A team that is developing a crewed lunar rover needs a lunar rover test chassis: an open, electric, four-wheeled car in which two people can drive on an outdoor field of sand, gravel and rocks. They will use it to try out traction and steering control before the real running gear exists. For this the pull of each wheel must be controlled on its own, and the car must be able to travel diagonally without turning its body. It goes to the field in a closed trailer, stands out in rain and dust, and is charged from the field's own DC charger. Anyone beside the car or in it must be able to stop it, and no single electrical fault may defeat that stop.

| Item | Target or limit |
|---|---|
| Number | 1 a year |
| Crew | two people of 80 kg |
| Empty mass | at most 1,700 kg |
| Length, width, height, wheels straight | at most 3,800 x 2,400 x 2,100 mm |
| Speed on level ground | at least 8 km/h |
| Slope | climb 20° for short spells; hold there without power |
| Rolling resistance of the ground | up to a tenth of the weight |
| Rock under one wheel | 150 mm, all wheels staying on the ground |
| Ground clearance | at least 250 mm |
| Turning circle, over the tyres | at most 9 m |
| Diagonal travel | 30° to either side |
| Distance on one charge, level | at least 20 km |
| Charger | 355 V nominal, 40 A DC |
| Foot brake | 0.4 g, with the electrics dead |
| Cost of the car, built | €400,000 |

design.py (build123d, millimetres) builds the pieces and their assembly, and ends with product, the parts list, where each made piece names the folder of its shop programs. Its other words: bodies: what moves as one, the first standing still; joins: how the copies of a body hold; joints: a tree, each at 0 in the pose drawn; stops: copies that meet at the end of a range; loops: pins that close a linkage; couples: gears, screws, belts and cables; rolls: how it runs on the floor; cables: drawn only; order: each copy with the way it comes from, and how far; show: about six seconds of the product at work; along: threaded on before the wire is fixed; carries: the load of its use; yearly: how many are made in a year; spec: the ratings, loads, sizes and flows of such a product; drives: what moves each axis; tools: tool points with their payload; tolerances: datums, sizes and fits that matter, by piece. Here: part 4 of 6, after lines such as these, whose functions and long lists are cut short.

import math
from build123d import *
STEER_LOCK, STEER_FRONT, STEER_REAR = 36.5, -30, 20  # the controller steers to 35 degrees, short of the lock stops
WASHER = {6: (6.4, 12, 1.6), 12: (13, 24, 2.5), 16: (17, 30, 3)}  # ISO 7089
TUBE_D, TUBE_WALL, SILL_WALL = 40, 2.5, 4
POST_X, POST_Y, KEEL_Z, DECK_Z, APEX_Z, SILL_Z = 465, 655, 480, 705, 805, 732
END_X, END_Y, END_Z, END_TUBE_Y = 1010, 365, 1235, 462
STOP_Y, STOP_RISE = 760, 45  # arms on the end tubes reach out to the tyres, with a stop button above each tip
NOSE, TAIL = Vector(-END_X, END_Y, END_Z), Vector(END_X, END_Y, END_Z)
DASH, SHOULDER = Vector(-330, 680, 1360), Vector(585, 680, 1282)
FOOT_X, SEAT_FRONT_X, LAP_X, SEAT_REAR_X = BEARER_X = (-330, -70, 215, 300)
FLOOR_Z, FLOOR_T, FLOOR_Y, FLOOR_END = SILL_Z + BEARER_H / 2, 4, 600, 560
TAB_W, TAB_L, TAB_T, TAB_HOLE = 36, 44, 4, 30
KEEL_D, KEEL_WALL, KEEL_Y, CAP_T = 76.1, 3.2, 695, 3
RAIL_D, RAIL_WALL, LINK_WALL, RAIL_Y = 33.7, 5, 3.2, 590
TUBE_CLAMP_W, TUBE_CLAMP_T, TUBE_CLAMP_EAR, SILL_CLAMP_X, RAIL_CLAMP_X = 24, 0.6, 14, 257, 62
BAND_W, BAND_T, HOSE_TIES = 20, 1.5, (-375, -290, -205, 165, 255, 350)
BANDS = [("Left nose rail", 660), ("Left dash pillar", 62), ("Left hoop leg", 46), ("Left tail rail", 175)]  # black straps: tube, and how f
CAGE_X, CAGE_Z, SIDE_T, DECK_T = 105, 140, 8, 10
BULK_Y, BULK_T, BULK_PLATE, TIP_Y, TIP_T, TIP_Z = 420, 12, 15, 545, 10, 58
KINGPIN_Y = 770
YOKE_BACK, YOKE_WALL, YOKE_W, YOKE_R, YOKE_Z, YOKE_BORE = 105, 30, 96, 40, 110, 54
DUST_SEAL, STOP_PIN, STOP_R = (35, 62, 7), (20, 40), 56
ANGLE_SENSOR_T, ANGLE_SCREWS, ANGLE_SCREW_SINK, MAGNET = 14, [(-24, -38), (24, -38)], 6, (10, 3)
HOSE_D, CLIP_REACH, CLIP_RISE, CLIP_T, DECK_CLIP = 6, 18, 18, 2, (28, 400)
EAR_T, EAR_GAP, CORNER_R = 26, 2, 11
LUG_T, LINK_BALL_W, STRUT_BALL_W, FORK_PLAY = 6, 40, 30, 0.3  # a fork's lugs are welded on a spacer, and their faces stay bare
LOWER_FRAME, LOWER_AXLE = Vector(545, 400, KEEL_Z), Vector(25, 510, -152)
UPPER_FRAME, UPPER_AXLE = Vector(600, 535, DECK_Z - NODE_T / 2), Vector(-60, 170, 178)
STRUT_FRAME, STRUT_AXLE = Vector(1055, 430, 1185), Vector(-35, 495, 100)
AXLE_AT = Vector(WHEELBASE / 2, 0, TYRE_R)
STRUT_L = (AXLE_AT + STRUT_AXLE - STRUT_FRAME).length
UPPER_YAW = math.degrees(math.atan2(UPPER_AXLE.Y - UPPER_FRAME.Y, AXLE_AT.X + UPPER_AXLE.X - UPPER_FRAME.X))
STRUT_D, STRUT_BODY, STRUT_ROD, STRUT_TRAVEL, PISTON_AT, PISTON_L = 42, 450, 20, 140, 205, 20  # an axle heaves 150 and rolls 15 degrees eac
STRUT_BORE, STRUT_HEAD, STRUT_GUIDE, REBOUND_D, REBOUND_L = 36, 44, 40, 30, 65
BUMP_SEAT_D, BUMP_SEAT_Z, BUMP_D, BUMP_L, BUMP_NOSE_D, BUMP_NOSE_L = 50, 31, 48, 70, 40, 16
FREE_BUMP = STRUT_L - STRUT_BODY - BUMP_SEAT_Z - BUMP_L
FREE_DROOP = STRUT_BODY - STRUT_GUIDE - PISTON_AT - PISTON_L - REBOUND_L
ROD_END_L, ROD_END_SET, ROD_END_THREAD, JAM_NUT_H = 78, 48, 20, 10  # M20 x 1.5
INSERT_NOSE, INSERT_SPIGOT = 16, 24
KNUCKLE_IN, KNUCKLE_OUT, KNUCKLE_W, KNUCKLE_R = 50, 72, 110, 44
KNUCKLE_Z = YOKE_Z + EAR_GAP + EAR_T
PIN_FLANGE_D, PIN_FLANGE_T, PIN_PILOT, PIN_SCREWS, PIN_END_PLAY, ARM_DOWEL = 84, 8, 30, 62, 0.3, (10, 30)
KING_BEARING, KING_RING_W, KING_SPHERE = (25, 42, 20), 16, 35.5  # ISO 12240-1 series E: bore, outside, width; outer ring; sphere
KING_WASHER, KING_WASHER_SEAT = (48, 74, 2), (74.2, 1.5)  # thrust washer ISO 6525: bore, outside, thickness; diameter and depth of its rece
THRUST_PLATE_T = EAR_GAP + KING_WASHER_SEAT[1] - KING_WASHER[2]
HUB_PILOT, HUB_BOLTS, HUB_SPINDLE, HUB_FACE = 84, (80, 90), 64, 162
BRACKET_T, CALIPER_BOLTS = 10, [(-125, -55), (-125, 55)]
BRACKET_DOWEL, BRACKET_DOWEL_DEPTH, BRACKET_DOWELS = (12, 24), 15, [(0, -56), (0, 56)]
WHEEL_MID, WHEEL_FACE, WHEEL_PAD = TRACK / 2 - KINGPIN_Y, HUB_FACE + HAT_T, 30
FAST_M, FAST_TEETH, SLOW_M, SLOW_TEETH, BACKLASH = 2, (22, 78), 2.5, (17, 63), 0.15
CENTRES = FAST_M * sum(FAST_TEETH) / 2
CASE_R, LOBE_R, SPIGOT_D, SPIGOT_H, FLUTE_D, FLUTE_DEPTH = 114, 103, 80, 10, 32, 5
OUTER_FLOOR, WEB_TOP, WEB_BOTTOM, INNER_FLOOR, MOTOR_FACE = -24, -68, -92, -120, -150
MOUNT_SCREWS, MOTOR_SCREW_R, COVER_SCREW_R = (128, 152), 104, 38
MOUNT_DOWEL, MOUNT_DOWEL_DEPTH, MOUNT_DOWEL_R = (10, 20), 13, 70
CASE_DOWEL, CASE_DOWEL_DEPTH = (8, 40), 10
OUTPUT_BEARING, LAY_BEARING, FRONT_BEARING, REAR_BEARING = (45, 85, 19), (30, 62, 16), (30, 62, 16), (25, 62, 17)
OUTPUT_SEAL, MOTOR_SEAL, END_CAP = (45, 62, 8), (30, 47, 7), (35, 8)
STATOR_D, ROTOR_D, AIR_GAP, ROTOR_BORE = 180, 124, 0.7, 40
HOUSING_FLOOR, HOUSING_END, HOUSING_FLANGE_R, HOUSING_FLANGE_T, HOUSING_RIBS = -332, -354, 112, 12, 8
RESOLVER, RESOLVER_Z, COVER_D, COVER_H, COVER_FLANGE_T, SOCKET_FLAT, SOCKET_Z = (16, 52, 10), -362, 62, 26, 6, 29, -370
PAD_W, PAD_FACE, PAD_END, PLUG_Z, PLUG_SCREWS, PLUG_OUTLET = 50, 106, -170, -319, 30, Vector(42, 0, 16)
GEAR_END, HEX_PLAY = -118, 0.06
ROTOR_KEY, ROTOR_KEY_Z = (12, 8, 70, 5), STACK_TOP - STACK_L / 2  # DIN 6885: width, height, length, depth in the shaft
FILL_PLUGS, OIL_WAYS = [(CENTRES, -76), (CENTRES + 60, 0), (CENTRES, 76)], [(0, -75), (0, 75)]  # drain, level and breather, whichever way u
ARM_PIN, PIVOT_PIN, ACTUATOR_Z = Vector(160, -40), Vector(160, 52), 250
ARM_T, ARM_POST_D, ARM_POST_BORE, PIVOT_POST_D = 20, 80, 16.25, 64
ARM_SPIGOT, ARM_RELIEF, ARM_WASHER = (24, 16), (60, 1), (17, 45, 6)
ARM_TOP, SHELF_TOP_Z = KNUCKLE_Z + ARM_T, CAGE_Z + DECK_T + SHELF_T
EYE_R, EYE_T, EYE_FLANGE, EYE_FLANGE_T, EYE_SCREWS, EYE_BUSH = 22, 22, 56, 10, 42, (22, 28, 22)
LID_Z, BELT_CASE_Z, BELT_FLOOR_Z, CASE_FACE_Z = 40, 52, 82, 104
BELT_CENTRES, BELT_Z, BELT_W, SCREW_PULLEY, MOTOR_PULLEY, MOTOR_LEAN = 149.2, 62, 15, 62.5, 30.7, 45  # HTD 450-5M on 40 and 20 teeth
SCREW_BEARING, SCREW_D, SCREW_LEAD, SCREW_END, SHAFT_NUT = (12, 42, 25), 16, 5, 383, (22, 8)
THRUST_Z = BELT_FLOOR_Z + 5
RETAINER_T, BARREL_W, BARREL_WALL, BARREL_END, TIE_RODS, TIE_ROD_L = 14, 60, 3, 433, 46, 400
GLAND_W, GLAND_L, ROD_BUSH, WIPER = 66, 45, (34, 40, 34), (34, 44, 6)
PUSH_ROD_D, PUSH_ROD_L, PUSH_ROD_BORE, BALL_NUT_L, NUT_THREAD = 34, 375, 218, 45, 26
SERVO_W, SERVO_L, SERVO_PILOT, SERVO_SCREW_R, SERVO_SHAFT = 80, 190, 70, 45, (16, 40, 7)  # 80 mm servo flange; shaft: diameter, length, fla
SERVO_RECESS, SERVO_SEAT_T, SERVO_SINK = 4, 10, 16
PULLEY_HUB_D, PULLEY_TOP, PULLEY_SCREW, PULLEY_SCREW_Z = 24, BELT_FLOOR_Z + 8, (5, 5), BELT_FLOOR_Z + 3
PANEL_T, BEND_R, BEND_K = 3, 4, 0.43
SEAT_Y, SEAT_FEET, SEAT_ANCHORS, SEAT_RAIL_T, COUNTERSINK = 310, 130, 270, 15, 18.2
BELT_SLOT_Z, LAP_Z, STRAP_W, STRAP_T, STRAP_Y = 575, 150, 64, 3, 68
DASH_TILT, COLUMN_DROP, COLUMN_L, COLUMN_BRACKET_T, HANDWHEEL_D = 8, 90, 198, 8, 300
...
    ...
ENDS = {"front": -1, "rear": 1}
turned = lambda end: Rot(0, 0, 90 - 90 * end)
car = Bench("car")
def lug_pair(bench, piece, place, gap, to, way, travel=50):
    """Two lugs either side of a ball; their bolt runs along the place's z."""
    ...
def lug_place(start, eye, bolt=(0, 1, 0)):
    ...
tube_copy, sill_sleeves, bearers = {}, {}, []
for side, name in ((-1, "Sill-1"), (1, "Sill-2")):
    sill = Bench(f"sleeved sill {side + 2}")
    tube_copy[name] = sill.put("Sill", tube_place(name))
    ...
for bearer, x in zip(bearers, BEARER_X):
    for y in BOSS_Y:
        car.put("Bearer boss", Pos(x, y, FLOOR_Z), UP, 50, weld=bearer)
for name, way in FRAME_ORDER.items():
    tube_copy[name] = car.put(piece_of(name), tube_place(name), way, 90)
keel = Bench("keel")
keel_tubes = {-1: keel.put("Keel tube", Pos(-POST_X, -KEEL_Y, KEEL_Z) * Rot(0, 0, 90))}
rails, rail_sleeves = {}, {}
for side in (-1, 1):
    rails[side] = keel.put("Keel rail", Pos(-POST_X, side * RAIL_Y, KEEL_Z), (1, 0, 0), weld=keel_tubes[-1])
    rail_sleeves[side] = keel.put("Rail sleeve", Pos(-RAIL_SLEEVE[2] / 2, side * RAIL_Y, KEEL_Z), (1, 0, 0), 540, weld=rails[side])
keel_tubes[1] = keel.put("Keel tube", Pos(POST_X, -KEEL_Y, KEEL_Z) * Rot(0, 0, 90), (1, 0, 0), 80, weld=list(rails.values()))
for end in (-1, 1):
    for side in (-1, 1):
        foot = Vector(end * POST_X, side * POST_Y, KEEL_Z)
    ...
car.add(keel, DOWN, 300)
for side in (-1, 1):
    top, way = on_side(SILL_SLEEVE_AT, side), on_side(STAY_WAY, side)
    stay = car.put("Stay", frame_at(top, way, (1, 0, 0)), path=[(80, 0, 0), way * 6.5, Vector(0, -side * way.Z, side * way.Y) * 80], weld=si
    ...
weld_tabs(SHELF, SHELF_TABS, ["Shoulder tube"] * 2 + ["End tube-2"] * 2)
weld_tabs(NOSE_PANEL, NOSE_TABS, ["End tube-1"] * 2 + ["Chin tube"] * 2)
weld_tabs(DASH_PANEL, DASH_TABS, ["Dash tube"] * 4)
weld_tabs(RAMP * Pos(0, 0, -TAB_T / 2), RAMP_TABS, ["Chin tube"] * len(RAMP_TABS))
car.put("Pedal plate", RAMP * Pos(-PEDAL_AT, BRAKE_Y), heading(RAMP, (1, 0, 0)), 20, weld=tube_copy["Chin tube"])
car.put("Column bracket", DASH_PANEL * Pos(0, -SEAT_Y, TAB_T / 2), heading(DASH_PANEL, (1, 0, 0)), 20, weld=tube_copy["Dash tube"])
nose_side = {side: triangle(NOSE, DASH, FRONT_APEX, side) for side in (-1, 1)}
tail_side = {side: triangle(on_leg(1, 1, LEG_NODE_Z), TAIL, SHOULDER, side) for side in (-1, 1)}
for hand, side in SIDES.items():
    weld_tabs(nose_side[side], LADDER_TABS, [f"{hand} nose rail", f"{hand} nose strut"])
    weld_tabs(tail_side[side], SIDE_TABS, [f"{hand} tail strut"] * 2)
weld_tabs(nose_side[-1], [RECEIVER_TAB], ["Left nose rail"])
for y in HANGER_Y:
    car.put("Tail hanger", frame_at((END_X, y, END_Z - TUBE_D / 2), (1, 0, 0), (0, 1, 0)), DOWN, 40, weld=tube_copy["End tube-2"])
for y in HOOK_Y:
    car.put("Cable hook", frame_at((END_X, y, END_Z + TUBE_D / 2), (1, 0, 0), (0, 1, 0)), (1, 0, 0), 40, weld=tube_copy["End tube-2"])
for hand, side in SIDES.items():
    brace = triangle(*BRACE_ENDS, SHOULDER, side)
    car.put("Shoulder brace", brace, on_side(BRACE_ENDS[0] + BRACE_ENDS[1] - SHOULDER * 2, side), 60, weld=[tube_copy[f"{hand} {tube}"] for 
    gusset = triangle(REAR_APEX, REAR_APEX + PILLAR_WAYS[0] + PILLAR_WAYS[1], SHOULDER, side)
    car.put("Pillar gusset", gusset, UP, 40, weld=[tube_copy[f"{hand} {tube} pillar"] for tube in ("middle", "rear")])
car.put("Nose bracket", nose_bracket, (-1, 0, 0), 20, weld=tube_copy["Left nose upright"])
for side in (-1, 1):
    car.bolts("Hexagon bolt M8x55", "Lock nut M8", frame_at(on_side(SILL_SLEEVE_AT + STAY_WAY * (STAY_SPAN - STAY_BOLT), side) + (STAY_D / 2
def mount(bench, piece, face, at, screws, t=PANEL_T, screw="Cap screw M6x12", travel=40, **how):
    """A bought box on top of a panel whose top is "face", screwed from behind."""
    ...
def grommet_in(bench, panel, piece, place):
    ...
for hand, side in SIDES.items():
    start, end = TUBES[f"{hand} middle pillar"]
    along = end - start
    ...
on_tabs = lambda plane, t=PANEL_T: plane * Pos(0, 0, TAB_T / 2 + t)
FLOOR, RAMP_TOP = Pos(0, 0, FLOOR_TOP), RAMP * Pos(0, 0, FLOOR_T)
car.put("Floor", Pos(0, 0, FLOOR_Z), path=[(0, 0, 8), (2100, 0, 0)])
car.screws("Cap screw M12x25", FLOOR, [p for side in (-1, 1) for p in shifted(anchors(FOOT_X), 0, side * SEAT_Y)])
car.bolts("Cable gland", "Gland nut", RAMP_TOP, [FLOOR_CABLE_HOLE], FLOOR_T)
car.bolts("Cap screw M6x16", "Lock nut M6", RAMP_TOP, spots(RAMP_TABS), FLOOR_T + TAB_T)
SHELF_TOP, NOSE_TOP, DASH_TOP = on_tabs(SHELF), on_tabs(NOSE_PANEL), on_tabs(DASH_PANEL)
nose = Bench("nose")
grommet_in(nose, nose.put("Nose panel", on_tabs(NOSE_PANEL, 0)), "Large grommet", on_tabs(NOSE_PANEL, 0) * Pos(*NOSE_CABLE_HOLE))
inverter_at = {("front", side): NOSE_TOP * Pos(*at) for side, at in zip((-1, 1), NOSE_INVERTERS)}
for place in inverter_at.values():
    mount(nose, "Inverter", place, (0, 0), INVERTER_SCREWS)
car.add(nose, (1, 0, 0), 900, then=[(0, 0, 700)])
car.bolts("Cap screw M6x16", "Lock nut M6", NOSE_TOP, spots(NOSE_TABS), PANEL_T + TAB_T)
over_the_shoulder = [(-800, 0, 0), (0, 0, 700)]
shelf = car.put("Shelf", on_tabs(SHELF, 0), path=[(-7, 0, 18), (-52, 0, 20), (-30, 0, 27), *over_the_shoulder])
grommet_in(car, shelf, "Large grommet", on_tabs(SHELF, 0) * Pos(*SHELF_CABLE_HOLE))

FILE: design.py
car.bolts("Cap screw M6x16", "Lock nut M6", SHELF_TOP, spots(SHELF_TABS), PANEL_T + TAB_T)
mount(car, "Tether box", SHELF_TOP, TETHER_AT, TETHER_SCREWS, path=[(0, 0, 10), (-180, 0, 22), (-10, 0, 36), *over_the_shoulder])
mount(car, "Logger case", SHELF_TOP, LOGGER_AT, LOGGER_SCREWS, path=[(0, 0, 10), (-40, 0, 6), (-10, 0, 36), *over_the_shoulder])
mount(car, "Attitude sensor", SHELF_TOP, ATTITUDE_AT, ATTITUDE_SCREWS)
car.put("Dash panel", on_tabs(DASH_PANEL, 0), heading(DASH_PANEL, UP), 60)
car.bolts("Cap screw M6x16", "Lock nut M6", DASH_TOP, spots(DASH_TABS), PANEL_T + TAB_T)
BRAKE_BOX, ACCELERATOR = (RAMP_TOP * Pos(-PEDAL_AT, y) for y in (BRAKE_Y, PEDAL_Y))


def floor_pedal(name, parts, base, lean, travel):
    fixed, pedal = car.unit([(parts[0], base), (parts[1], base * PEDAL_PIN * Rot(0, -lean, 0), name)], heading(base, UP), 40, [(800, 0, 0), (0, 0, 1100)])
    hinge(name, "frame", name, base * PEDAL_PIN, (0, -1, 0), range=[0, travel], holds_by=[fixed, pedal])
    stops.extend({"joint": name, "at": at, "between": [pedal, fixed]} for at in (0, travel))


floor_pedal("brake pedal", ("Brake unit", "Brake pedal"), BRAKE_BOX, BRAKE_LEAN, BRAKE_TRAVEL)
car.screws("Cap screw M8x25", BRAKE_BOX * Pos(0, 0, -FLOOR_T - PEDAL_PLATE_T) * FLIP, BRAKE_SCREWS)
floor_pedal("accelerator", ("Pedal base", "Pedal"), ACCELERATOR, PEDAL_LEAN, PEDAL_TRAVEL)
car.screws("Cap screw M6x12", ACCELERATOR * Pos(0, 0, -FLOOR_T) * FLIP, PEDAL_SCREWS)

for hand, side in SIDES.items():
    seat = FLOOR * Pos(0, side * SEAT_Y)
    car.put(f"{hand} guard", FLOOR * Pos(0, side * (GUARD_Y - 20)) * Rot(0, 0, 90 * side), UP, 30, then=[(130, 0, 0), (0, 0, 800)])
    car.bolts("Cap screw M6x16", "Lock nut M6", FLOOR * Pos(0, 0, PANEL_T), [(x, side * y) for x, y in GUARD_BOLTS], PANEL_T + FLOOR_T)
    railed = Bench(f"{hand} seat", seat)
    railed.put("Seat")
    for x in (SEAT_FRONT_X, SEAT_REAR_X):
        railed.put("Seat rail", Pos(x, 0), DOWN, 20)
    railed.screws("Countersunk screw M8x30", Pos(0, 0, COUNTERSINK / 2 - 1.12 * 8) * FLIP, SEAT_SCREWS)
    car.add(railed, UP, 30, then=[(0, -side * 60, 0), (-60, 0, 0), (0, 0, 200), (-66, 0, 0), (0, 0, 420), (-200, 0, 0), (0, 0, 600)])
    car.screws("Cap screw M12x45", seat * Pos(0, 0, SEAT_RAIL_T), anchors(SEAT_FRONT_X, SEAT_REAR_X))
for side in (-1, 1):
    seat = FLOOR * Pos(0, side * SEAT_Y)
    car.put("Harness", seat, in_place="threaded")
    car.screws("Hexagon bolt M12x30", seat * Pos(0, 0, STRAP_T), anchors(LAP_X))

bay = Bench("equipment bay")
grommet_in(bay, bay.put("Equipment bay", FLOOR * Rot(0, 0, -90)), "Large grommet", FLOOR * Pos(*BAY_CABLE_HOLE))
inverter_at |= {("rear", side): FLOOR * Pos(*at, PANEL_T) for side, at in zip((-1, 1), BAY_INVERTERS)}
for side in (-1, 1):
    mount(bay, "Inverter", inverter_at["rear", side], (0, 0), INVERTER_SCREWS)
car.add(bay, (1, 0, 0), 600)
car.bolts("Cap screw M6x16", "Lock nut M6", FLOOR * Pos(0, 0, PANEL_T), BAY_BOLTS, PANEL_T + FLOOR_T)
car.put("Tail panel", frame_at((TAIL_X, 0, 0), (-1, 0, 0), (0, -1, 0)), DOWN, 450)
for side in (-1, 1):
    car.bolts("Cap screw M6x16", "Lock nut M6", frame_at((0, side * (BAY_Y + 2 * PANEL_T + 0.1), 0), (0, side, 0), (1, 0, 0)), [(x, -side * z) for x, z in TAIL_BOLTS], 2 * PANEL_T + 0.1)
TAIL_FACE = frame_at((TAIL_X, 0, 0), (1, 0, 0), (0, 1, 0))
car.bolts("Cap screw M6x16", "Lock nut M6", TAIL_FACE * Pos(0, 0, TAB_T), HANGER_BOLTS, TAB_T + PANEL_T)


def stop_button(bench, face):
    bench.put("Stop button", face, heading(face, UP), 60)
    bench.screws("Button nut", face * Pos(0, 0, -PANEL_T) * FLIP, travel=50)


TAIL_STOP = TAIL_FACE * Pos(-TAIL_STOP_AT[0], TAIL_STOP_AT[1])
stop_button(car, TAIL_STOP)
CORNER_STOPS = {(end, side): frame_at((end * END_X, side * (STOP_Y + CAP_T), END_Z + STOP_RISE), (0, side, 0)) for end in (-1, 1) for side in (-1, 1)}
for place in CORNER_STOPS.values():
    stop_button(car, place)
mount(car, "Charge inlet", TAIL_FACE, INLET_AT, INLET_SCREWS)
controller = Bench("controller", BOX)
box = controller.put("Controller box")
for at in BOX_GROMMETS:
    grommet_in(controller, box, "Grommet", Pos(*at))
controller.put("Controller board", Pos(0, 0, BOARD_Z), UP, BOX_H)
controller.screws("Tapping screw", Pos(0, 0, BOARD_Z + BOARD_T), grid(*BOARD_HOLES), BOX_H)
controller.put("Controller lid", Pos(0, 0, BOX_H), UP, 30)
controller.screws("Tapping screw", Pos(0, 0, BOX_H + 2.5), BOX_LID_SCREWS, 20)
car.add(controller, (1, 0, 0), 60)
car.bolts("Cap screw M6x25", "Lock nut M6", TAIL_FACE * Pos(0, 0, 12), shifted(BOX_EARS, BOX_Y, BOX_Z), 12 + PANEL_T)

for side in (-1, 1):
    inward = nose_side[side] * (HERE if side < 0 else FLIP)
    sense = -side
    ladder = inward * Pos(LADDER_TABS[0][0], sense * LADDER_TABS[0][1], TAB_T / 2) * Rot(0, 0, sense * math.degrees(math.atan2(LADDER_WAY.Y, LADDER_WAY.X)))
    car.put("Ladder", ladder, heading(inward, UP), 40)
    car.bolts("Cap screw M6x16", "Lock nut M6", ladder * Pos(0, 0, PANEL_T), [(0, 0), (LADDER_WAY.length, 0)], PANEL_T + TAB_T)
    outward = tail_side[side] * (HERE if side < 0 else FLIP)
    car.put("Side panel", tail_side[side] * Pos(0, 0, TAB_T / 2 if side < 0 else -TAB_T / 2 - PANEL_T), heading(outward, UP), 30)
    car.bolts("Cap screw M6x16", "Lock nut M6", on_tabs(outward), [(x, sense * y) for x, y in spots(SIDE_TABS)], PANEL_T + TAB_T)
RECEIVER = on_tabs(nose_side[-1], 0) * Pos(RECEIVER_TAB[0], RECEIVER_TAB[1] + 18)
mount(car, "Satellite receiver", RECEIVER, (0, 0), [(0, -18)], TAB_T)
mount(car, "Display", DASH_TOP, DISPLAY_AT, DISPLAY_SCREWS)
HUB_ON = DASH_TOP * Pos(*CABIN_HUB_AT, -PANEL_T) * FLIP
mount(car, "Cabin hub", HUB_ON, (0, 0), PAIR_SCREWS, travel=60, then=[(0, 0, 300)])
stop_button(car, DASH_TOP * Pos(*STOP_AT))
COLUMN = on_tabs(DASH_PANEL, 0) * Pos(COLUMN_DROP, -SEAT_Y, -COLUMN_BRACKET_T)
column = car.unit([("Column unit", COLUMN), ("Column shaft", COLUMN, "handwheel")], heading(COLUMN, DOWN), 230)
car.screws("Cap screw M6x20", COLUMN * Pos(0, 0, COLUMN_BRACKET_T + PANEL_T), COLUMN_SCREWS)
car.put("Handwheel", COLUMN * Pos(0, 0, COLUMN_L), heading(COLUMN, UP), 60, "handwheel")
for piece, z in (("Washer M12", 0), ("Lock nut M12", WASHER[12][2])):
    car.screws(piece, COLUMN * Pos(0, 0, COLUMN_L - 30 + z), body="handwheel")
hinge("handwheel", "frame", "handwheel", COLUMN, holds_by=column)

STALK = Pos(on_side(NOSE + (DASH - NOSE) * STALK_AT, -1))
car.put("Camera stalk", STALK, UP, 60, clamp=tube_copy["Left nose rail"])
car.put("Camera", STALK * Pos(STALK_HEAD), UP, 20)
coil_at = []
for size, (along, radius, stand_off) in zip(("Large", "Small"), COILS):
    start, end = TUBES["Left tail rail"]
    hook = frame_at(start + (end - start) * along, heading(tail_side[-1], UP), end - start)
    coil_at.append(hook * Pos(0, -COIL_DROP - radius, stand_off))
    coil = car.put(f"{size} cable coil", coil_at[-1], heading(hook, UP), 60)
    car.put(f"{size} coil strap", hook, in_place="tied", tie=[coil, tube_copy["Left tail rail"]])
for name, along in BANDS:
    car.put("Tube band", tube_place(name) * Pos(along, 0, 0) * Rot(0, 90, 0), in_place="tied", tie=tube_copy[name])
on_left = lambda x, y, z, ear: frame_at((x, -y, z), (1, 0, 0), ear)
for piece, place, d, tube in (("Sill clamp", on_left(SILL_CLAMP_X, POST_Y, SILL_Z, DOWN), TUBE_D, tube_copy["Sill-1"]), ("Rail clamp", on_left(RAIL_CLAMP_X, RAIL_Y, KEEL_Z, DOWN), RAIL_D, rails[-1])):
    car.put(piece, place, in_place="opened", clamp=tube)
    car.bolts("Cap screw M6x12", "Lock nut M6", place * frame_at((d / 2 + TUBE_CLAMP_EAR, -TUBE_CLAMP_T, 0), (0, -1, 0)), [(0, 0)], 2 * TUBE_CLAMP_T)
for x in HOSE_TIES:
    car.put("Hose tie", on_left(x, RAIL_Y, KEEL_Z, UP), in_place="tied", tie=rails[-1])

# ---------------------------------------------------------------- battery

pack = Bench("battery")
tray = pack.put("Battery tray", PACK)
across = lambda x: frame_at((x, 0, PACK_FLOOR), (1, 0, 0), (0, 1, 0))
pack_walls = [pack.put(piece, across(x), UP, PACK_H + 10, weld=tray) for piece, x in (("Battery web", 0), ("Battery end", -PACK_END_X), ("Battery end", PACK_END_X))]  # TIG
for end, end_plate in zip((-1, 1), pack_walls[1:]):
    pack.put("Battery ledge", Pos(0, 0, PACK_TOP) * turned(end), UP, 20, weld=[end_plate, tray])
# Each half of the pack breathes, and would blow off, through its end, and drains through its floor. Screws and sockets that pass its walls are set in sealant.
for end in (-1, 1):
    mount(pack, "Battery vent", across(end * (PACK_END_X + PANEL_T / 2)) * Pos(*VENT_AT) * (HERE if end > 0 else FLIP), (0, 0), PAIR_SCREWS)
for at in DRAINS:
    pack.bolts("Drain valve", "Drain nut", Pos(*at, PACK_FLOOR - PANEL_T) * FLIP, [(0, 0)], PANEL_T, PACK_H + 10)
for at in PACK_WALL_HOLES:
    grommet_in(pack, pack_walls[0], "Large grommet", across(-PANEL_T / 2) * Pos(*at))
wall_face = lambda side: frame_at((0, side * (PACK_Y + PANEL_T), PACK_FLOOR), (0, side, 0), (1, 0, 0))
CONVERTER_ON, SERVICE_ON, JUNCTION_ON = (wall_face(-1) * Pos(*at) for at in (CONVERTER_AT, SERVICE_AT, JUNCTION_AT))
AUXILIARY_ON, PACK_INSIDE = wall_face(1) * Pos(AUXILIARY_AT[0], -AUXILIARY_AT[1]), Pos(0, 0, PACK_FLOOR)
for piece, place, holes_at in (("Converter", CONVERTER_ON, CONVERTER_SCREWS), ("Service plug", SERVICE_ON, SERVICE_SCREWS), ("Junction box", JUNCTION_ON, JUNCTION_SCREWS), ("Auxiliary battery", AUXILIARY_ON, AUXILIARY_SCREWS)):
    mount(pack, piece, place, (0, 0), holes_at, travel=70)
for piece, at in (("Contactor", CONTACTOR_AT[0]), ("Contactor", CONTACTOR_AT[1]), ("Main fuse", FUSE_AT), ("Precharge unit", PRECHARGE_AT), ("Cell monitor", MONITOR_AT)):
    mount(pack, piece, PACK_INSIDE, at, PAIR_SCREWS, travel=PACK_H + 10)
module_at = [PACK_INSIDE * Pos(x, y) * turned(math.copysign(1, x)) for x, y in MODULES]
for place in module_at:
    mount(pack, "Battery module", place, (0, 0), MODULE_SCREWS, screw="Cap screw M8x16", travel=PACK_H + 10)
pack.put("Battery gasket", Pos(0, 0, PACK_TOP + (GASKET_GAP - GASKET_T) / 2), UP, 20)
pack.screws("Washer M6", Pos(0, 0, PACK_TOP), PACK_LID_SCREWS + LEDGE_SCREWS)
pack.screws("Hanger shim", Pos(0, 0, PACK_TOP), PACK_BOLTS)
pack.put("Battery lid", Pos(0, 0, PACK_TOP + GASKET_GAP), UP, 20)
PACK_RAIL_Z = PACK_TOP - PANEL_T - PACK_RAIL_T
for side in (-1, 1):
    pack.put("Battery rail", Pos(0, side * PACK_BOLT_Y, PACK_RAIL_Z), (0, side, 0), 110)
pack.screws("Cap screw M6x16", Pos(0, 0, PACK_TOP + GASKET_GAP + PACK_LID_T), PACK_LID_SCREWS + LEDGE_SCREWS)
car.add(pack, DOWN, 320)

car.screws("Cap screw M12x35", Pos(0, 0, PACK_RAIL_Z) * FLIP, PACK_BOLTS)


# ---------------------------------------------------------------- one wheel's drive, knuckle and steering

SIGNAL_SOCKET = frame_at((SOCKET_FLAT, 0, SOCKET_Z), (1, 0, 0), (0, 1, 0))


def motor_plug(drive):
    """Its outlet looks up, on either hand."""
    return frame_at((-PAD_FACE, 0, PLUG_Z), (-1, 0, 0), (0, heading(drive, (0, 1, 0))[2], 0))


def build_drive(name, at, axle):
    rotor, lay, output = (f"{name} {part}" for part in ("rotor", "layshaft", "half shaft"))
    spin = Rot(0, 0, 180 / FAST_TEETH[0])
    # Every bearing is pressed on its shaft by the inner ring; the outer rings slide into their seats.
    train, journals = Bench(f"{name} slow stage", at, axle), []
    for piece, kind, x, width, body in (("Output gear", "Output bearing", 0, OUTPUT_BEARING[2], output), ("Layshaft", "Layshaft bearing", CENTRES, LAY_BEARING[2], lay)):
        fitted = Bench(f"{name} {piece.lower()} with bearings", at * Pos(x, 0), body)
        journals.append(fitted.put(piece))
        for z, way in ((OUTER_FLOOR, UP), (WEB_TOP - width, DOWN)):
            press((fitted.bearing(kind, Pos(0, 0, z), body, axle, way)[0], journals[-1]))
        train.add(fitted, (1, 0, 0), 40)
    gear, layshaft = journals
    gears = Bench(f"{name} drive", at, axle)
    case = gears.put("Output case")
    gears.put("Mount dowel", Pos(0, MOUNT_DOWEL_R, -MOUNT_DOWEL_DEPTH), UP, 20, press=case)
    gears.add(train, DOWN, 100)
    gears.put("Output seal", Pos(0, 0, SPIGOT_H - OUTPUT_SEAL[2]), UP, 20, press=case)
    gears.put("Gear web", HERE, DOWN, 70)
    for p in CASE_DOWELS:
        gears.put("Dowel", Pos(*p, (WEB_TOP + WEB_BOTTOM - CASE_DOWEL[1]) / 2), DOWN, 50, press=case)
    gears.put("Sealing cap", Pos(0, 0, OUTPUT_END), DOWN, 30, output, press=gear)
    lay_wheel = gears.put("Lay wheel", Pos(CENTRES, 0), DOWN, 50, lay)
    gears.put("End washer", Pos(CENTRES, 0, GEAR_END - 3), DOWN, 20, lay)
    gears.screws("Cap screw M6x16", Pos(CENTRES, 0, GEAR_END - 3) * FLIP, body=lay)

    spindle = Bench(f"{name} spindle", at * spin, rotor)
    rotor_shaft = spindle.put("Rotor shaft")
    spindle.put("Rotor key", Pos(ROTOR_BORE / 2 - ROTOR_KEY[3], 0, ROTOR_KEY_Z), (1, 0, 0), 20, press=rotor_shaft)
    magnets = spindle.put("Rotor", HERE, DOWN, 190, press=rotor_shaft)
    front = spindle.bearing("Front rotor bearing", Pos(0, 0, ROTOR_BEARING_Z), rotor, axle, UP, 70)
    motor = Bench(f"{name} motor", at, axle)
    input_case = motor.put("Input case")
    motor.put("Motor seal", Pos(0, 0, INNER_FLOOR - MOTOR_SEAL[2]), UP, 50, press=input_case)
    motor.add(spindle, DOWN, 70)
    pinion = motor.put("Motor pinion", spin, UP, 40, rotor)
    motor.put("End washer", Pos(0, 0, PINION_TOP), UP, 20, rotor)
    motor.screws("Cap screw M6x16", Pos(0, 0, PINION_TOP + 3), body=rotor)
    wound = Bench(f"{name} stator", at, axle)
    housing = wound.put("Motor housing")
    pad_face, end_face = HOUSING_PAD.location, Pos(0, 0, HOUSING_END) * FLIP
    wound.screws("Cap screw M8x20", pad_face, STATOR_SCREWS)  # their tips key the stator by its groove
    stator = wound.put("Stator", HERE, UP, 180, press=housing)  # shrunk into the housing at 200 C
    wound.unit([("Motor brake", Pos(0, 0, HOUSING_FLOOR)), ("Brake hub", Pos(0, 0, HOUSING_FLOOR) * spin, rotor)], UP, 200)
    wound.screws("Cap screw M6x30", end_face, MOTOR_BRAKE_SCREWS)
    motor.add(wound, DOWN, 230)  # on two guide rods in the flange's holes, which keep the magnets off the stator
    motor.screws("Cap screw M6x25", Pos(0, 0, MOTOR_FACE - HOUSING_FLANGE_T) * FLIP, MOTOR_SCREWS)
    rear = motor.bearing("Rear rotor bearing", Pos(0, 0, HOUSING_FLOOR - REAR_BEARING[2]), rotor, axle, DOWN, 50)
    press((front[0], rotor_shaft), (rear[0], rotor_shaft))
    motor.put("Wave spring", Pos(0, 0, HOUSING_FLOOR - REAR_BEARING[2]) * FLIP, DOWN, 20)
    motor.put("Resolver rotor", Pos(0, 0, RESOLVER_Z), DOWN, 20, rotor, glue=rotor_shaft)
    capped = Bench(f"{name} resolver", at, axle)
    cover = capped.put("Resolver cover")
    capped.put("Resolver stator", Pos(0, 0, RESOLVER_Z), UP, 30, glue=cover)
    capped.screws("Signal socket", SIGNAL_SOCKET)
    motor.add(capped, DOWN, 30)
    motor.screws("Cap screw M5x16", end_face * Pos(0, 0, COVER_FLANGE_T), COVER_SCREWS)
    motor.put("Motor plug", motor_plug(at), heading(pad_face, UP), 30)
    motor.screws("Cap screw M5x16", pad_face * Pos(0, 0, 5), PLUG_HOLES)
    # Oil is filled through the breather's hole up to the level plug, so that all four open bearings stand in it to their middle; the case's joints are made with flange sealant.
    for piece, p in zip(("Oil plug", "Oil plug", "Breather"), sorted(FILL_PLUGS, key=lambda p: point(at, *p)[2])):
        motor.screws(piece, Pos(*p, MOTOR_FACE) * FLIP)
    gears.add(motor, DOWN, 60)
    gears.screws("Cap screw M8x90", Pos(0, 0, -20), CASE_SCREWS, 120)

    hinge(output, axle, output, at)
    hinge(lay, axle, lay, at * Pos(CENTRES, 0))
    hinge(rotor, axle, rotor, at)
    couples.append({"follows": lay, "drive": output, "ratio": -SLOW_TEETH[1] / SLOW_TEETH[0], "between": [layshaft, gear]})
    couples.append({"follows": rotor, "drive": lay, "ratio": -FAST_TEETH[1] / FAST_TEETH[0], "between": [pinion, lay_wheel]})
    # 68 N m rated and 125 N m peak at the motor, through 13.1 : 1 at 96 %; 57 rpm is 10 km/h.
    # The unit stores its heat: half an hour at the rating warms it by 31 K, a whole charge by 50 K; the thermistor guards the rest.
    # Without power the motor's brake holds 790 N m at the wheel; 1650 kg on 20 degrees ask for 650.
    drives.append({"joint": f"{name} wheel", "by": [stator, magnets], "rated": 850, "peak": 1550, "speed": 342, "brake": True})
    return gears


def build_actuator(name, pivot, pin, inward, axle):
    """Returns its bench and the servo's place."""
    barrel, rod, screw, servo = (f"{name} {part}" for part in ("actuator", "push rod", "ball screw", "servo"))
    length = (pin - pivot).length
    at = frame_at(pivot, pin - pivot, Vector(UP).cross(pin - pivot))
    lean = Rot(0, 0, 90 - math.copysign(MOTOR_LEAN, Vector(heading(at, (1, 0, 0))).dot(inward)))
    motor_at = lean * Pos(BELT_CENTRES, 0) * lean.inverse()
    rod_z = length - ROD_END_SET - PUSH_ROD_L
    unit = Bench(f"{name} actuator", at, barrel)
    case = unit.put("Belt case", lean)
    rings = unit.bearing("Screw bearing", Pos(0, 0, THRUST_Z), screw, barrel, UP, 30)
    press((rings[1], case))
    unit.put("Bearing retainer", Pos(0, 0, CASE_FACE_Z), UP, 20)
    spindle, nut = unit.unit([("Ball screw", HERE, screw), ("Ball nut", Pos(0, 0, rod_z), rod)], UP, 70)
    big = unit.put("Screw pulley", HERE, DOWN, 50, screw)
    unit.screws("Shaft nut", Pos(0, 0, BELT_Z - 1) * FLIP, body=screw)
    geared = Bench(f"{name} servo", at * motor_at, barrel)
    motor = geared.unit([("Servo motor", Pos(0, 0, CASE_FACE_Z)), ("Servo shaft", Pos(0, 0, CASE_FACE_Z), servo)])
    small = geared.put("Motor pulley", HERE, DOWN, 40, servo)
    geared.screws("Set screw M5x5", frame_at((SERVO_SHAFT[2] + PULLEY_SCREW[1], 0, PULLEY_SCREW_Z), (1, 0, 0)), body=servo)
    unit.add(geared, UP, 60)
    belt = unit.put("Belt", lean, in_place="wound")
    slots = lean * Pos(0, 0, CASE_FACE_Z - SERVO_SEAT_T) * FLIP
    unit.screws("Washer M6", slots, SERVO_SLOTS, 50)
    unit.screws("Cap screw M6x20", slots * Pos(0, 0, WASHER[6][2]), SERVO_SLOTS, 70)
    unit.put("Belt lid", lean * Pos(0, 0, LID_Z), DOWN, 20)
    unit.screws("Cap screw M6x25", lean * Pos(0, 0, LID_Z) * FLIP, LID_SCREWS)
    eye = unit.put("Actuator eye", HERE, DOWN, 20)
    unit.screws("Cap screw M6x20", Pos(0, 0, LID_Z - EYE_FLANGE_T) * FLIP, grid(EYE_SCREWS, EYE_SCREWS))
    unit.put("Eye bush", Pos(0, EYE_T / 2, 0) * Rot(90, 0, 0), (0, 1, 0), 40, press=eye)
    shod = Bench(f"{name} push rod", at * Pos(0, 0, rod_z), rod)
    shod.put("Push rod")
    shod.put("Guide shoe", HERE, DOWN, 30)
    unit.add(shod, UP, 220)
    unit.screws("Tie rod", Pos(0, 0, CASE_FACE_Z - 12 + TIE_ROD_L), grid(TIE_RODS, TIE_RODS), 30)
    unit.put("Barrel", HERE, UP, 560)  # both its joints are made with flange sealant
    glanded = Bench(f"{name} gland", at * Pos(0, 0, BARREL_END), barrel)
    gland = glanded.put("Rod gland")
    glanded.put("Rod bush", Pos(0, 0, GLAND_L - WIPER[2] - ROD_BUSH[2]), UP, 50, press=gland)
    glanded.put("Wiper", Pos(0, 0, GLAND_L - WIPER[2]), UP, 20, press=gland)
    unit.add(glanded, UP, 300)
    unit.screws("Lock nut M6", Pos(0, 0, BARREL_END + GLAND_L), grid(TIE_RODS, TIE_RODS))
    unit.add(rod_end(f"{name} tie end", at * Pos(0, 0, length) * Rot(0, 180, 0), rod, at * Pos(0, 0, length) * Rot(90, 0, 0), f"{name} knuckle"), UP, 50)

    hinge(barrel, axle, barrel, at, (0, 1, 0))
    hinge(rod, barrel, rod, at, kind="slide")
    hinge(screw, barrel, screw, at)
    hinge(servo, barrel, servo, at * motor_at)
    loops.append({"between": [rod, f"{name} knuckle"], "type": "ball", "at": xyz(pin), "axis": UP})
    couples.append({"follows": screw, "drive": rod, "ratio": -360 / SCREW_LEAD, "between": [spindle, nut], "unit": True})
    couples.append({"follows": servo, "drive": screw, "between": [small, big], "belt": belt})
    # 2.4 N m rated at the servo, 2 : 1 on the belt and a lead of 5 give 5.1 kN, on an arm of 97 to 165; its drive limits the peak to twice that
    drives.append({"joint": f"{name} steer", "by": motor, "rated": 550, "peak": 1100, "speed": 40, "brake": True})
    return unit, at * motor_at * Pos(0, 0, CASE_FACE_Z)


def rod_end(name, at, body, ball_at, ball_body):
    """A rod end with its jam nut; its shank runs along the z of "at"."""
    end = Bench(name, HERE, body)
    end.unit([("Rod end", at), ("Rod end ball", ball_at, ball_body)])
    end.screws("Thin nut M20", at * Pos(0, 0, ROD_END_SET - JAM_NUT_H), travel=50)
    return end


def build_knuckle(name, at, side):
    """z of "at" is the wheel's axis, its origin on the king pin, its -x toward the cabin; side is 1 if its y points down, else -1."""
    knuckle = Bench(f"{name} hub carrier", at, f"{name} knuckle")
    fork = knuckle.put("Knuckle", Rot(90, 0, 0))
    for p in BRACKET_DOWELS:
        knuckle.put("Bracket dowel", Pos(*p, KNUCKLE_OUT - BRACKET_DOWEL_DEPTH), UP, 30, press=fork)
    knuckle.put("Caliper bracket", Pos(0, 0, KNUCKLE_OUT), UP, 20)
    knuckle.unit([("Hub housing", HERE), ("Hub", HERE, f"{name} wheel")], UP, 50)
    knuckle.screws("Cap screw M12x45", Pos(0, 0, KNUCKLE_IN) * FLIP, grid(*HUB_BOLTS))
    knuckle.put("Brake disc", HERE, UP, 120, f"{name} wheel")
    knuckle.put("Caliper", HERE, (-1, 0, 0), 110)
    knuckle.screws("Cap screw M12x25", Pos(0, 0, KNUCKLE_OUT) * FLIP, CALIPER_BOLTS)
    knuckle.put("Thrust plate", Pos(0, side * (YOKE_Z + EAR_GAP - THRUST_PLATE_T / 2)) * Rot(90, 0, 0), (0, -side, 0), 10, then=[(0, 0, -120)])
    return knuckle, fork


def pivot_bolt(d, place, ball, body):
    cheek = (ball + FORK_PLAY) / 2 + LUG_T
    car.screws(f"Hexagon bolt M{d}x{PIVOT_BOLT_L[d]}", place * Pos(0, 0, cheek), body=body)
    for piece, z in ((f"Washer M{d}", cheek), (f"Lock nut M{d}", cheek + WASHER[d][2])):
        car.screws(piece, place * Pos(0, 0, -z) * FLIP, travel=PIVOT_BOLT_L[d] - cheek - z + 2, body=body)


def hang_link(name, piece, here, there, axle, leads=False):
    """A link from an eye on the frame to one on an axle. The axle hangs on the link that leads; the others close loops."""
    along, length = frame_at(here.position, there.position - here.position, UP), (there.position - here.position).length
    link = Bench(name, along, name)
    tube = link.put(piece, Pos(0, 0, ROD_END_SET + INSERT_NOSE) * Rot(0, -90, 0))
    link_ends = ((HERE, here, "frame"), (Pos(0, 0, length) * Rot(0, 180, 0), there, axle))
    for place, _, _ in link_ends:
        link.put("Link insert", place * Pos(0, 0, ROD_END_SET), heading(place, DOWN), 40, weld=tube)
    for place, ball, held in link_ends:
        link.add(rod_end(f"{name} {held} end", along * place, name, ball, held), heading(place, DOWN), 50)
    car.add(link, DOWN, 50)
    pivot_bolt(16, here, LINK_BALL_W, "frame")
    hinge(name, "frame", name, along, kind="ball")
    if leads:
        hinge(axle, name, axle, along * Pos(0, 0, length), kind="ball")
    else:
        loops.append({"between": [name, axle], "type": "ball", "at": point(there), "axis": heading(along, UP)})


# ---------------------------------------------------------------- axles, links and struts

drive_at, servo_at, wheel_at, clips_at, axle_at = {}, {}, {}, {}, {}
for which, end in ENDS.items():
    body, at, steer = f"{which} axle", turned(end) * Pos(AXLE_AT), STEER_FRONT if end < 0 else STEER_REAR
    axle, axle_at[which] = Bench(body, at, body), at
    hands = [(s, "left" if s * end < 0 else "right", HERE if s > 0 else FLIP) for s in (-1, 1)]
    bottom = axle.put("Cage deck", Pos(0, 0, -CAGE_Z - DECK_T))
    cage_sides = [axle.put(piece, Plane.YZ.offset(x).location, UP, 20, weld=bottom) for piece, x in (("Inner cage side", -CAGE_X), ("Cage side", CAGE_X - SIDE_T))]
    bulkheads, axle_tubes, yokes = {}, {}, {}
    for s, _, hand in hands:
        bulkheads[s] = axle.put("Bulkhead", hand * Pos(0, BULK_Y, 0) * Rot(-90, 0, 0), (0, s, 0), 160, weld=[bottom, *cage_sides])
        axle_tubes[s] = axle.put("Axle tube", hand * Pos(0, BULK_Y + BULK_T, 0) * Rot(0, 0, 90), (0, s, 0), 140, weld=bulkheads[s])
        lower = lug_place(Vector(0, s * LOWER_AXLE.Y, 0), on_side(LOWER_AXLE, s))
        lug_pair(axle, "Axle lug", lower, LINK_BALL_W, axle_tubes[s], heading(lower, (1, 0, 0)), 160)
        upright = lug_place(Vector(0, s * STRUT_AXLE.Y, 0), on_side(STRUT_AXLE, s))
        lug_pair(axle, "Strut lug", upright, STRUT_BALL_W, axle_tubes[s], UP, 160)
        axle.put("Cage tip", hand * Pos(0, TIP_Y, 0) * Rot(-90, 0, 0), (0, s, 0), 140, weld=[axle_tubes[s], *cage_sides])
        yokes[s] = axle.put("Yoke", hand * Pos(0, KINGPIN_Y, 0), (0, s, 0), 30, weld=axle_tubes[s])
    top = axle.put("Cage deck", Pos(0, 0, CAGE_Z), UP, 40, weld=[*cage_sides, *bulkheads.values()])
    pivot_shelf = axle.put("Pivot shelf", Pos(0, 0, CAGE_Z + DECK_T), UP, 30, weld=top)
    for s in (-1, 1):
        axle.put("Pivot post", Pos(PIVOT_PIN.X, s * PIVOT_PIN.Y, SHELF_TOP_Z), UP, 30, weld=pivot_shelf)
    upper_eye = {s: Pos(on_side(UPPER_AXLE, s)) * Rot(0, 0, s * UPPER_YAW) * Rot(90, 0, 0) for s in (-1, 1)}
    for s in (-1, 1):
        lug_pair(axle, "Deck lug", upper_eye[s], LINK_BALL_W, top, UP)

    for s, side_name, hand in hands:
        name = f"{which} {side_name}"
        drive = hand * Pos(0, BULK_Y, 0) * Rot(-90, 0, 0) * Rot(0, 0, 180)
        axle.add(build_drive(name, at * drive, body), path=[(0, -s * (SPIGOT_H + 8), 0), (-340, 0, 0)])  # lowered in by its eye, with the carrier's cabin side up
        axle.screws("Cap screw M12x35", drive * Pos(0, 0, BULK_T), grid(*MOUNT_SCREWS))
        king = Pos(0, s * KINGPIN_Y, 0) * Rot(0, 0, steer)
        wheel = king * hand * Rot(-90, 0, 0)
        king_rings = []
        for flip in (HERE, FLIP):
            centre = king * flip * Pos(0, 0, YOKE_Z - KING_BEARING[2] / 2)
            king_rings.append(axle.unit([("King ball", centre, f"{name} knuckle"), ("King race", centre, body)], heading(flip, UP), 30))
            press((king_rings[-1][1], yokes[s]))
        axle.put("Thrust washer", king * FLIP * Pos(0, 0, YOKE_Z - KING_WASHER_SEAT[1]), DOWN, 20, glue=yokes[s])  # its steel back is bonded with epoxy in the bare recess
        straight, ear = Pos(0, s * KINGPIN_Y, 0) * hand * Rot(-90, 0, 0), Pos(0, s * KINGPIN_Y, YOKE_Z) * turned(s)
        axle.put("Dust seal", straight * Pos(0, 0, YOKE_WALL - YOKE_BACK - DUST_SEAL[2]), (0, s, 0), 130, press=yokes[s])
        axle.put("Angle sensor", ear * Pos(0, 0, -EAR_T), DOWN, 10, then=[(0, s * 100, 0)])
        axle.screws("Cap screw M5x30", ear * Pos(0, 0, -ANGLE_SCREW_SINK), ANGLE_SCREWS)
        stop_pins = [axle.put("Stop pin", Pos(0, s * (KINGPIN_Y - STOP_R), 0) * flip * Pos(0, 0, YOKE_Z - STOP_PIN[1] / 2), heading(flip, UP), 30, press=yokes[s]) for flip in (HERE, FLIP)]
        bell, inner, boot = axle.unit([("CV bell", wheel, f"{name} wheel"), ("Half shaft", straight, f"{name} half shaft"), ("CV boot", straight, f"{name} half shaft")], (0, s, 0), 500)
        hub_carrier, knuckle = build_knuckle(name, at * wheel, s)
        axle.add(hub_carrier, heading(wheel, UP), 260)
        axle.screws("Hub nut", wheel * Pos(0, 0, HUB_FACE), travel=60, body=f"{name} wheel")
        axle.put("Lower king pin", king * FLIP, DOWN, 70, f"{name} knuckle")
        axle.screws("Cap screw M10x25", king * FLIP * Pos(0, 0, KNUCKLE_Z + PIN_FLANGE_T), PIN_HOLES, body=f"{name} knuckle")
        for p in DOWEL_HOLES:
            axle.put("Arm dowel", king * Pos(*p, KNUCKLE_Z - ARM_DOWEL[1] / 2), UP, 30, f"{name} knuckle", press=knuckle)
        axle.put("Steering arm", king * Pos(0, 0, ARM_TOP - ARM_T / 2) * hand, UP, 30, f"{name} knuckle")
        tipped = Bench(f"{name} king pin", at * king, f"{name} knuckle")
        upper_pin = tipped.put("Upper king pin")
        holder = tipped.put("Magnet holder", Pos(0, 0, PIN_TIP), DOWN, 10, glue=upper_pin)
        tipped.put("Sensor magnet", Pos(0, 0, PIN_TIP), DOWN, 10, glue=holder)
        axle.add(tipped, UP, 80)
        axle.screws("Cap screw M10x45", king * Pos(0, 0, ARM_TOP + PIN_FLANGE_T), PIN_HOLES, body=f"{name} knuckle")
        clips = {body: Pos(DECK_CLIP[0], s * DECK_CLIP[1], CAGE_Z + DECK_T), f"{name} knuckle": king * Pos(0, 0, ARM_TOP + PIN_FLANGE_T)}
        for held, clip in clips.items():
            axle.put("Hose clip", clip, UP, 20, held)
            axle.screws("Cap screw M10x16", clip * Pos(0, 0, CLIP_T), body=held)
        arm, pivot = king * Pos(ARM_PIN.X, s * ARM_PIN.Y), Pos(PIVOT_PIN.X, s * PIVOT_PIN.Y)
        axle.put("Arm post", arm * Pos(0, 0, ARM_TOP), UP, 20, f"{name} knuckle")
        actuator, servo_at[name] = build_actuator(name, Vector(point(at * pivot, 0, 0, ACTUATOR_Z)), Vector(point(at * arm, 0, 0, ACTUATOR_Z)), Vector(-end, 0, 0), body)
        axle.add(actuator, UP, 80)
        washer = pivot * Pos(0, 0, SHELF_TOP_Z + PIVOT_TOP)
        axle.put("End washer", washer, UP, 20)
        axle.screws("Cap screw M6x16", washer * Pos(0, 0, 3))
        axle.screws("Hexagon bolt M16x160", arm * Pos(0, 0, ACTUATOR_Z + LINK_BALL_W / 2), body=f"{name} knuckle")
        for piece, z in (("Arm washer", 0), ("Lock nut M16", ARM_WASHER[2])):
            axle.screws(piece, arm * Pos(0, 0, KNUCKLE_Z + ARM_RELIEF[1] - z) * FLIP, travel=32, body=f"{name} knuckle")
        drive_at[name], wheel_at[name], clips_at[name] = at * drive, at * wheel, {held: at * clip for held, clip in clips.items()}
        hinge(f"{name} steer", body, f"{name} knuckle", at * king, range=[-STEER_LOCK - steer, STEER_LOCK - steer])
        stops += [{"joint": f"{name} steer", "at": lock - steer, "between": [knuckle, stop_pins[0]]} for lock in (-STEER_LOCK, STEER_LOCK)]
        hinge(f"{name} wheel", f"{name} knuckle", f"{name} wheel", at * wheel)
        couples.append({"follows": f"{name} half shaft", "drive": f"{name} wheel", "ratio": 1, "between": [inner, bell]})

    axle_eyes = []
    for s, side_name, _ in hands:
        fork = turned(end) * Pos(on_side(UPPER_FRAME, s)) * Rot(0, 0, s * UPPER_YAW) * Rot(-90 * s, 0, 0)
        axle_eyes.append(at * upper_eye[s] * (FLIP if s > 0 else HERE))
        hang_link(f"{which} {side_name} upper link", "Upper link", fork, axle_eyes[-1], body)
    car.add(axle, DOWN, 60, then=[(end * 900, 0, 0)])
    for s, side_name, _ in hands:
        axle_eyes.append(at * frame_at(on_side(LOWER_AXLE, s), (0, s, 0)))
        hang_link(f"{which} {side_name} lower link", "Lower link", turned(end) * frame_at(on_side(LOWER_FRAME, s), (0, -s, 0)), axle_eyes[-1], body, leads=s < 0)
    for eye in axle_eyes:
        pivot_bolt(16, eye, LINK_BALL_W, body)

    for s, side_name, hand in hands:
        name = f"{which} {side_name} strut"
        upper, lower = turned(end) * frame_at(on_side(STRUT_FRAME, s), (0, s, 0)), at * frame_at(on_side(STRUT_AXLE, s), (0, s, 0))
        way = lower.position - upper.position
        foot = frame_at(lower.position, -way, (1, 0, 0))
        parts = car.unit([("Strut body", frame_at(upper.position, way, (1, 0, 0)), name), ("Strut rod", foot, f"{name} rod"), ("Strut ball", upper, "frame"), ("Strut ball", lower, body),
                          ("Rebound stop", foot * Pos(0, 0, STRUT_L - PISTON_AT - PISTON_L - REBOUND_L), f"{name} rod"),
                          ("Bump stop", foot * Pos(0, 0, BUMP_SEAT_Z), f"{name} rod")], (end, 0, 0), 70)
        pivot_bolt(12, upper, STRUT_BALL_W, "frame")
        pivot_bolt(12, lower, STRUT_BALL_W, body)
        hinge(f"{name} top", "frame", name, frame_at(upper.position, way), kind="ball")
        # Gas pressure in the strut carries the car. Its body meets the rebound stop or the bump stop, and squeezes it over the rest of the stroke.
        hinge(name, name, f"{name} rod", frame_at(upper.position, -way), kind="slide", range=[-STRUT_TRAVEL, STRUT_TRAVEL], holds_by=parts[:2])
        stops += [{"joint": name, "at": round(travel, 1), "between": [buffer, parts[0]]} for travel, buffer in zip((-FREE_DROOP, FREE_BUMP), parts[-2:])]
        loops.append({"between": [f"{name} rod", body], "type": "ball", "at": point(lower), "axis": xyz(way.normalized())})

for name, at in wheel_at.items():
    body, spoke = f"{name} wheel", Rot(0, 0, 60 if name.startswith("front") else 120)
    rim, tyre = car.unit([("Rim", at * Pos(0, 0, WHEEL_MID) * spoke, body), ("Tyre", at * Pos(0, 0, WHEEL_MID), body)], heading(at, UP), 300)
    car.screws("Wheel nut", at * Pos(0, 0, WHEEL_FACE + WHEEL_PAD), STUD_HOLES, 60, body)
    car.put("Hub cap", at * Pos(0, 0, WHEEL_FACE + WHEEL_PAD), heading(at, UP), 70, body, press=rim)
    wheels.append([body, tyre])

order += car.steps


# ================================================================ wiring
# 355 V, 125 A peak: eight modules in series > 150 A fuse and a contactor in one pole, service plug and a contactor in the other > junction box with its
#   fuses > four inverters (25 A rated, 50 A peak, 10 mm2) and the converter. It floats; the insulation monitor watches it.
#   The precharge unit bridges the first contactor, and fills the inverters' 2 mF through 100 ohm (4 A, 1 s) before that closes.
#   A DC charger feeds 40 A through the inlet at the tail and a relay in the junction box, which the cell monitor closes only on the inlet's pilot.
# 48 V, 160 A peak: converter and auxiliary battery > main switch and fuses > four steering servos (20 A rated, 40 A peak, 4 mm2), each with its own drive,
#   encoder and brake output. Each compares its encoder with the angle sensor at its king pin, and stops the car if they differ.
#   The converter's 42 A reach the auxiliary battery on 6 mm2.
# 12 V, 40 A: the auxiliary battery's converter > fuses > logger, controller (which feeds contactors, precharge, cell monitor and the rear inverters' logic)
#   and cabin hub (which feeds display, column, accelerator, brake pressure sensor, receiver and the front inverters' logic).
# Each motor hangs on its inverter by a resolver lead, and by one lead for phases, thermistor and brake; the inverter's brake output releases the brake
#   with 24 V, which the inverter makes from its DC link.
#   CAN and both stop channels run with the 12 V leads, and on from each inverter to its servo.
# Stop loop, in two channels: controller > tail button > rear corner buttons > dash button > front corner buttons > controller and cabin hub.
#   The corner leads take both channels out and back, each core in its own screen on the 12 V negative, so that a crushed lead trips the loop.
#   Each button has a contact in either channel. Each channel feeds one contactor's coil and one safe-torque-off
#   input of all four inverters and all four servos. Either one open, or 12 V lost, cuts all eight drives and lets their spring brakes close.
# The foot brake is hydraulic, with a circuit for each axle, and needs no power.
# Bonding: the shields of the orange leads join motors, inverters and junction box to the battery tray, and the bare lands under its hanger bolts join that to the frame.
# Leads that share a plug are drawn one by one from its socket, the modules' sense leads as one, and the ties that hold them to the tubes not at all

HV, SIGNAL, HOSE, TETHER = "#e2562a plastic", "black rubber", "#b9bbbd plastic", "#f0c020 plastic"


def socket(place, p, way, body="frame"):
    """A cable's end, with the way in which it leaves there."""
    return body, Vector(point(place, *p)), Vector(heading(place, way))


def via(*points, on=HERE, body="frame"):
    return [(body, Vector(point(on, *p)), None) for p in points]


def cable(d, finish, start, *rest):
    stations = [start, *(s for group in rest[:-1] for s in group), (*rest[-1][:2], -rest[-1][2])]
    through = []
    for k, (body, at, way) in enumerate(stations):
        if way is None:
            way = (at - stations[k - 1][1]).normalized() + (stations[k + 1][1] - at).normalized()
        through.append([body, xyz(at), xyz(way.normalized())])
    cables.append({"d": d, "finish": finish, "through": through})


port = lambda place, p: socket(place, (p[0], p[1], -16), DOWN)
end_socket = lambda place, size, s: socket(place, (s[0] * (size[0] / 2 + 12), s[1], s[2]), (s[0], 0, 0))
junction = [end_socket(JUNCTION_ON, JUNCTION, s) for s in JUNCTION_SOCKETS]
auxiliary = [end_socket(AUXILIARY_ON, AUXILIARY, s) for s in AUXILIARY_SOCKETS]
converter = [end_socket(CONVERTER_ON, CONVERTER, s) for s in CONVERTER_SOCKETS]
terminal = [socket(BOX, (math.copysign(BOARD_L / 2, x), y, BOARD_Z + 6), (x, 0, 0)) for x, y in BOX_GROMMETS]
grommet = [[socket(BOX, (x, y, BOX_WALL + 2), DOWN), socket(BOX, (x, y, -6), DOWN)] for x, y in BOX_GROMMETS]
hub = dict(zip(("column", "stop", "display", "receiver", "left inverter", "accelerator", "right inverter", "feed", "brake"), (socket(HUB_ON, (*p, CABIN_HUB[2] + 12), UP) for p in HUB_SOCKETS)))
in_pack = lambda *points: via(*points, on=PACK_INSIDE)
at_pack = lambda p, way: socket(PACK_INSIDE, p, way)

# Battery
POLE_X, POLE_Y, POLE_Z = MODULE_X + MODULE_POLES[1][0], MODULE_POLES[1][1], MODULE[2] + 10
for end in (-1, 1):
    for a, b in zip(MODULE_Y, MODULE_Y[1:]):
        cable(12, HV, at_pack((end * POLE_X, a + POLE_Y + 12, POLE_Z), (0, 1, 0)), at_pack((end * POLE_X, b - POLE_Y - 12, POLE_Z), (0, -1, 0)))
cable(12, HV, *(at_pack((end * (POLE_X - 12), MODULE_Y[-1] + POLE_Y, POLE_Z), (-end, 0, 0)) for end in (-1, 1)))
first_pole = lambda end: at_pack((end * POLE_X, MODULE_Y[0] - POLE_Y - 12, POLE_Z), (0, -1, 0))
stud = lambda at, y, z, way=UP: at_pack((at[0], at[1] + y, z), way)
cable(10, HV, first_pole(1), in_pack((78, -335, 135)), stud(FUSE_AT, 40, 54))
cable(10, HV, stud(FUSE_AT, -40, 54), in_pack((130, -402, 108)), stud(CONTACTOR_AT[0], 15, 66))
cable(10, HV, stud(CONTACTOR_AT[0], -15, 66), port(JUNCTION_ON, JUNCTION_PORTS[1]))
cable(10, HV, first_pole(-1), port(SERVICE_ON, SERVICE_PORTS[1]))
cable(10, HV, port(SERVICE_ON, SERVICE_PORTS[0]), in_pack((-70, -400, 115), (0, *PACK_WALL_HOLES[0]), (230, -372, 140)), stud(CONTACTOR_AT[1], 15, 66))
cable(10, HV, stud(CONTACTOR_AT[1], -15, 66), in_pack((260, -398, 118), (150, -395, 135)), port(JUNCTION_ON, JUNCTION_PORTS[0]))
cable(6, SIGNAL, stud(MONITOR_AT, 20, 40), in_pack((-200, -345, 120), (0, *PACK_WALL_HOLES[1]), (40, -380, 150)), port(JUNCTION_ON, JUNCTION_PORTS[2]))
cable(6, SIGNAL, stud(MONITOR_AT, 45, 40), at_pack((MONITOR_AT[0], MODULE_Y[0] - MODULE[1] / 2, 100), (0, -1, 0)))
for at in (*CONTACTOR_AT, PRECHARGE_AT):
    cable(4, SIGNAL, stud(at, -42, 12, (0, -1, 0)), in_pack((at[0] - 40, -450, 55), (100, -430, 90)), port(JUNCTION_ON, JUNCTION_PORTS[2]))
for y in (-15, 15):
    cable(4, HV, stud(PRECHARGE_AT, y, 50), in_pack((150, PRECHARGE_AT[1] + y, 72)), at_pack((CONTACTOR_AT[0][0] - 6, CONTACTOR_AT[0][1] + y, 62), (-1, 0, 0)))
cable(8, HV, junction[2], via((-70, -520, 556), (-170, -515, 590), (-330, -515, 590), (-372, -515, 600), (-378, -515, 645)), converter[0])
cable(12, SIGNAL, converter[1], via((-405, -530, 636), (-445, -420, 645), (-445, 420, 645), (-400, 525, 630)), auxiliary[1])
cable(14, HV, junction[6], via((430, -505, 612), (560, -330, 640), (640, 0, 590), (820, 265, 640), (905, 255, 800)), port(TAIL_FACE * Pos(*INLET_AT), INLET_PORT))

HOSE_RUN = sorted([(x, 0) for x in HOSE_TIES] + [(-60, 30), (60, 30)])  # along the left keel rail, and inboard round its stay

# Axles: each lead crosses to the frame in a bow that is long enough for the whole heave and roll
for which, end in ENDS.items():
    axle, at = f"{which} axle", axle_at[which]
    on_axle = lambda *points: via(*points, on=at, body=axle)
    for hand, side in SIDES.items():
        name, s, k, inverter = f"{which} {hand.lower()}", side * end, (side + 1) // 2, inverter_at[which, side]
        motor, resolver, supply, bus_in, bus_out = (port(inverter, p) for p in INVERTER_PORTS)
        bow = lambda front, rear: via(front if end < 0 else rear)
        cable(16, HV, socket(drive_at[name] * motor_plug(drive_at[name]), PLUG_OUTLET, (1, 0, 0), axle),
              on_axle((175, s * 80, 112), (240, s * 35, 160), (185, s * 14, 218), (-60, s * 22, 220)), bow((-1120, motor[1].Y + side * 140, 870), (900, motor[1].Y, 630)), motor)
        cable(6, SIGNAL, socket(drive_at[name] * SIGNAL_SOCKET, (0, 0, 10), UP, axle), on_axle((-105, s * 50, 20), (-165, s * 55, 130)), bow((-1070, side * 290, 810), (930, side * 30, 595)), resolver)
        if end < 0:
            cable(14, HV, junction[k], via((-380, -497 - 36 * k, 568), (-490, -440 - 30 * k, 575), (-700, side * 110, 700), (-990, side * 170 + 40, 800), (-1075, side * 135 + 60, 1000)), supply)
        else:
            cable(14, HV, junction[3 + k], via((410, -497 - 36 * k, 578), (520, -360 - 30 * k, 590), (650, side * 150 + 10, 630)), supply)
        power, bus = (socket(servo_at[name], (SERVO_PORT.X, SERVO_PORT.Y, SERVO_PORT.Z + z), (0, 1, 0), f"{name} actuator") for z in (0, 32))
        feed = via((end * 435, 490, 600 + 24 * k), (end * 640, 130 + 40 * k, 620 + 24 * k))
        cable(9, SIGNAL, power, on_axle((-30, s * 270, 455), (-90, s * 225, 300)), via((end * 930, side * 150, 560)), feed[::-1], auxiliary[2 + 2 * (end + 1) + k])
        cable(6, SIGNAL, bus, on_axle((-25, s * 292, 440), (-115, s * 255, 300)), bow((-1070, bus_out[1].Y - side * 160, 900), (930, side * 220, 670)), bus_out)
        cable(5, SIGNAL, socket(at, (ANGLE_SCREWS[1][0] + 8, s * (KINGPIN_Y + ANGLE_SCREWS[1][1]), YOKE_Z - EAR_T - ANGLE_SENSOR_T / 2), (1, 0, 0), axle),
              on_axle((62, s * 700, 72), (58, s * 610, 72), (50, s * 500, 140), (45, s * 450, 300)), socket(servo_at[name], SERVO_SENSOR_PORT, UP, f"{name} actuator"))
        if end < 0:
            cable(6, SIGNAL, hub[f"{hand.lower()} inverter"], via((-560, 110 + side * 20, 1265), (-880, side * 12, 1190)), [socket(NOSE_PANEL * Pos(*NOSE_CABLE_HOLE), (0, side * 4, 0), DOWN)], via((-1055, side * 70, 1150)), bus_in)
        else:
            cable(6, SIGNAL, terminal[3 + side], grommet[3 + side], via((1040, -20 + side * 20, 760), (900, side * 100, 630), (760, side * 150 - 10, 640)), bus_in)
        knuckle = f"{name} knuckle"
        on_rail = [socket(HERE, (x, side * HOSE_D / 2 - RAIL_Y + aside, KEEL_Z + HOSE_RISE), (1, 0, 0)) for x, aside in HOSE_RUN]
        to_axle = via((-960, side * 200 - 60, 600)) if end < 0 else [
            *via((-820, -270 + 20 * k, 690), (-770, -330 + 14 * k, 570 + 12 * k), (-573, -550, 590 + 12 * k), (-460, -585, 550 + 10 * k)), *on_rail, *via((465, -575, 545), (800, side * 330, 565))]
        # A hose crosses to its knuckle on top of the king pin, where steering changes its span by 21; its bow has 35 to spare.
        on_deck, on_pin = (socket(clip, CLIP_EYE, (0, s, 0), held) for held, clip in clips_at[name].items())
        cable(HOSE_D, HOSE, port(BRAKE_BOX, BRAKE_PORTS[end + 1 + k]), to_axle, on_axle((-150, s * 340, 200), (-30, s * 335, 175)), [on_deck], on_axle((10, s * 590, 235)), [on_pin],
              via((-55, s * 40, 14), (-145, s * 5, -70), (-165, s * 25, -150), on=clips_at[name][knuckle], body=knuckle), socket(wheel_at[name], CALIPER_PORT, DOWN, knuckle))
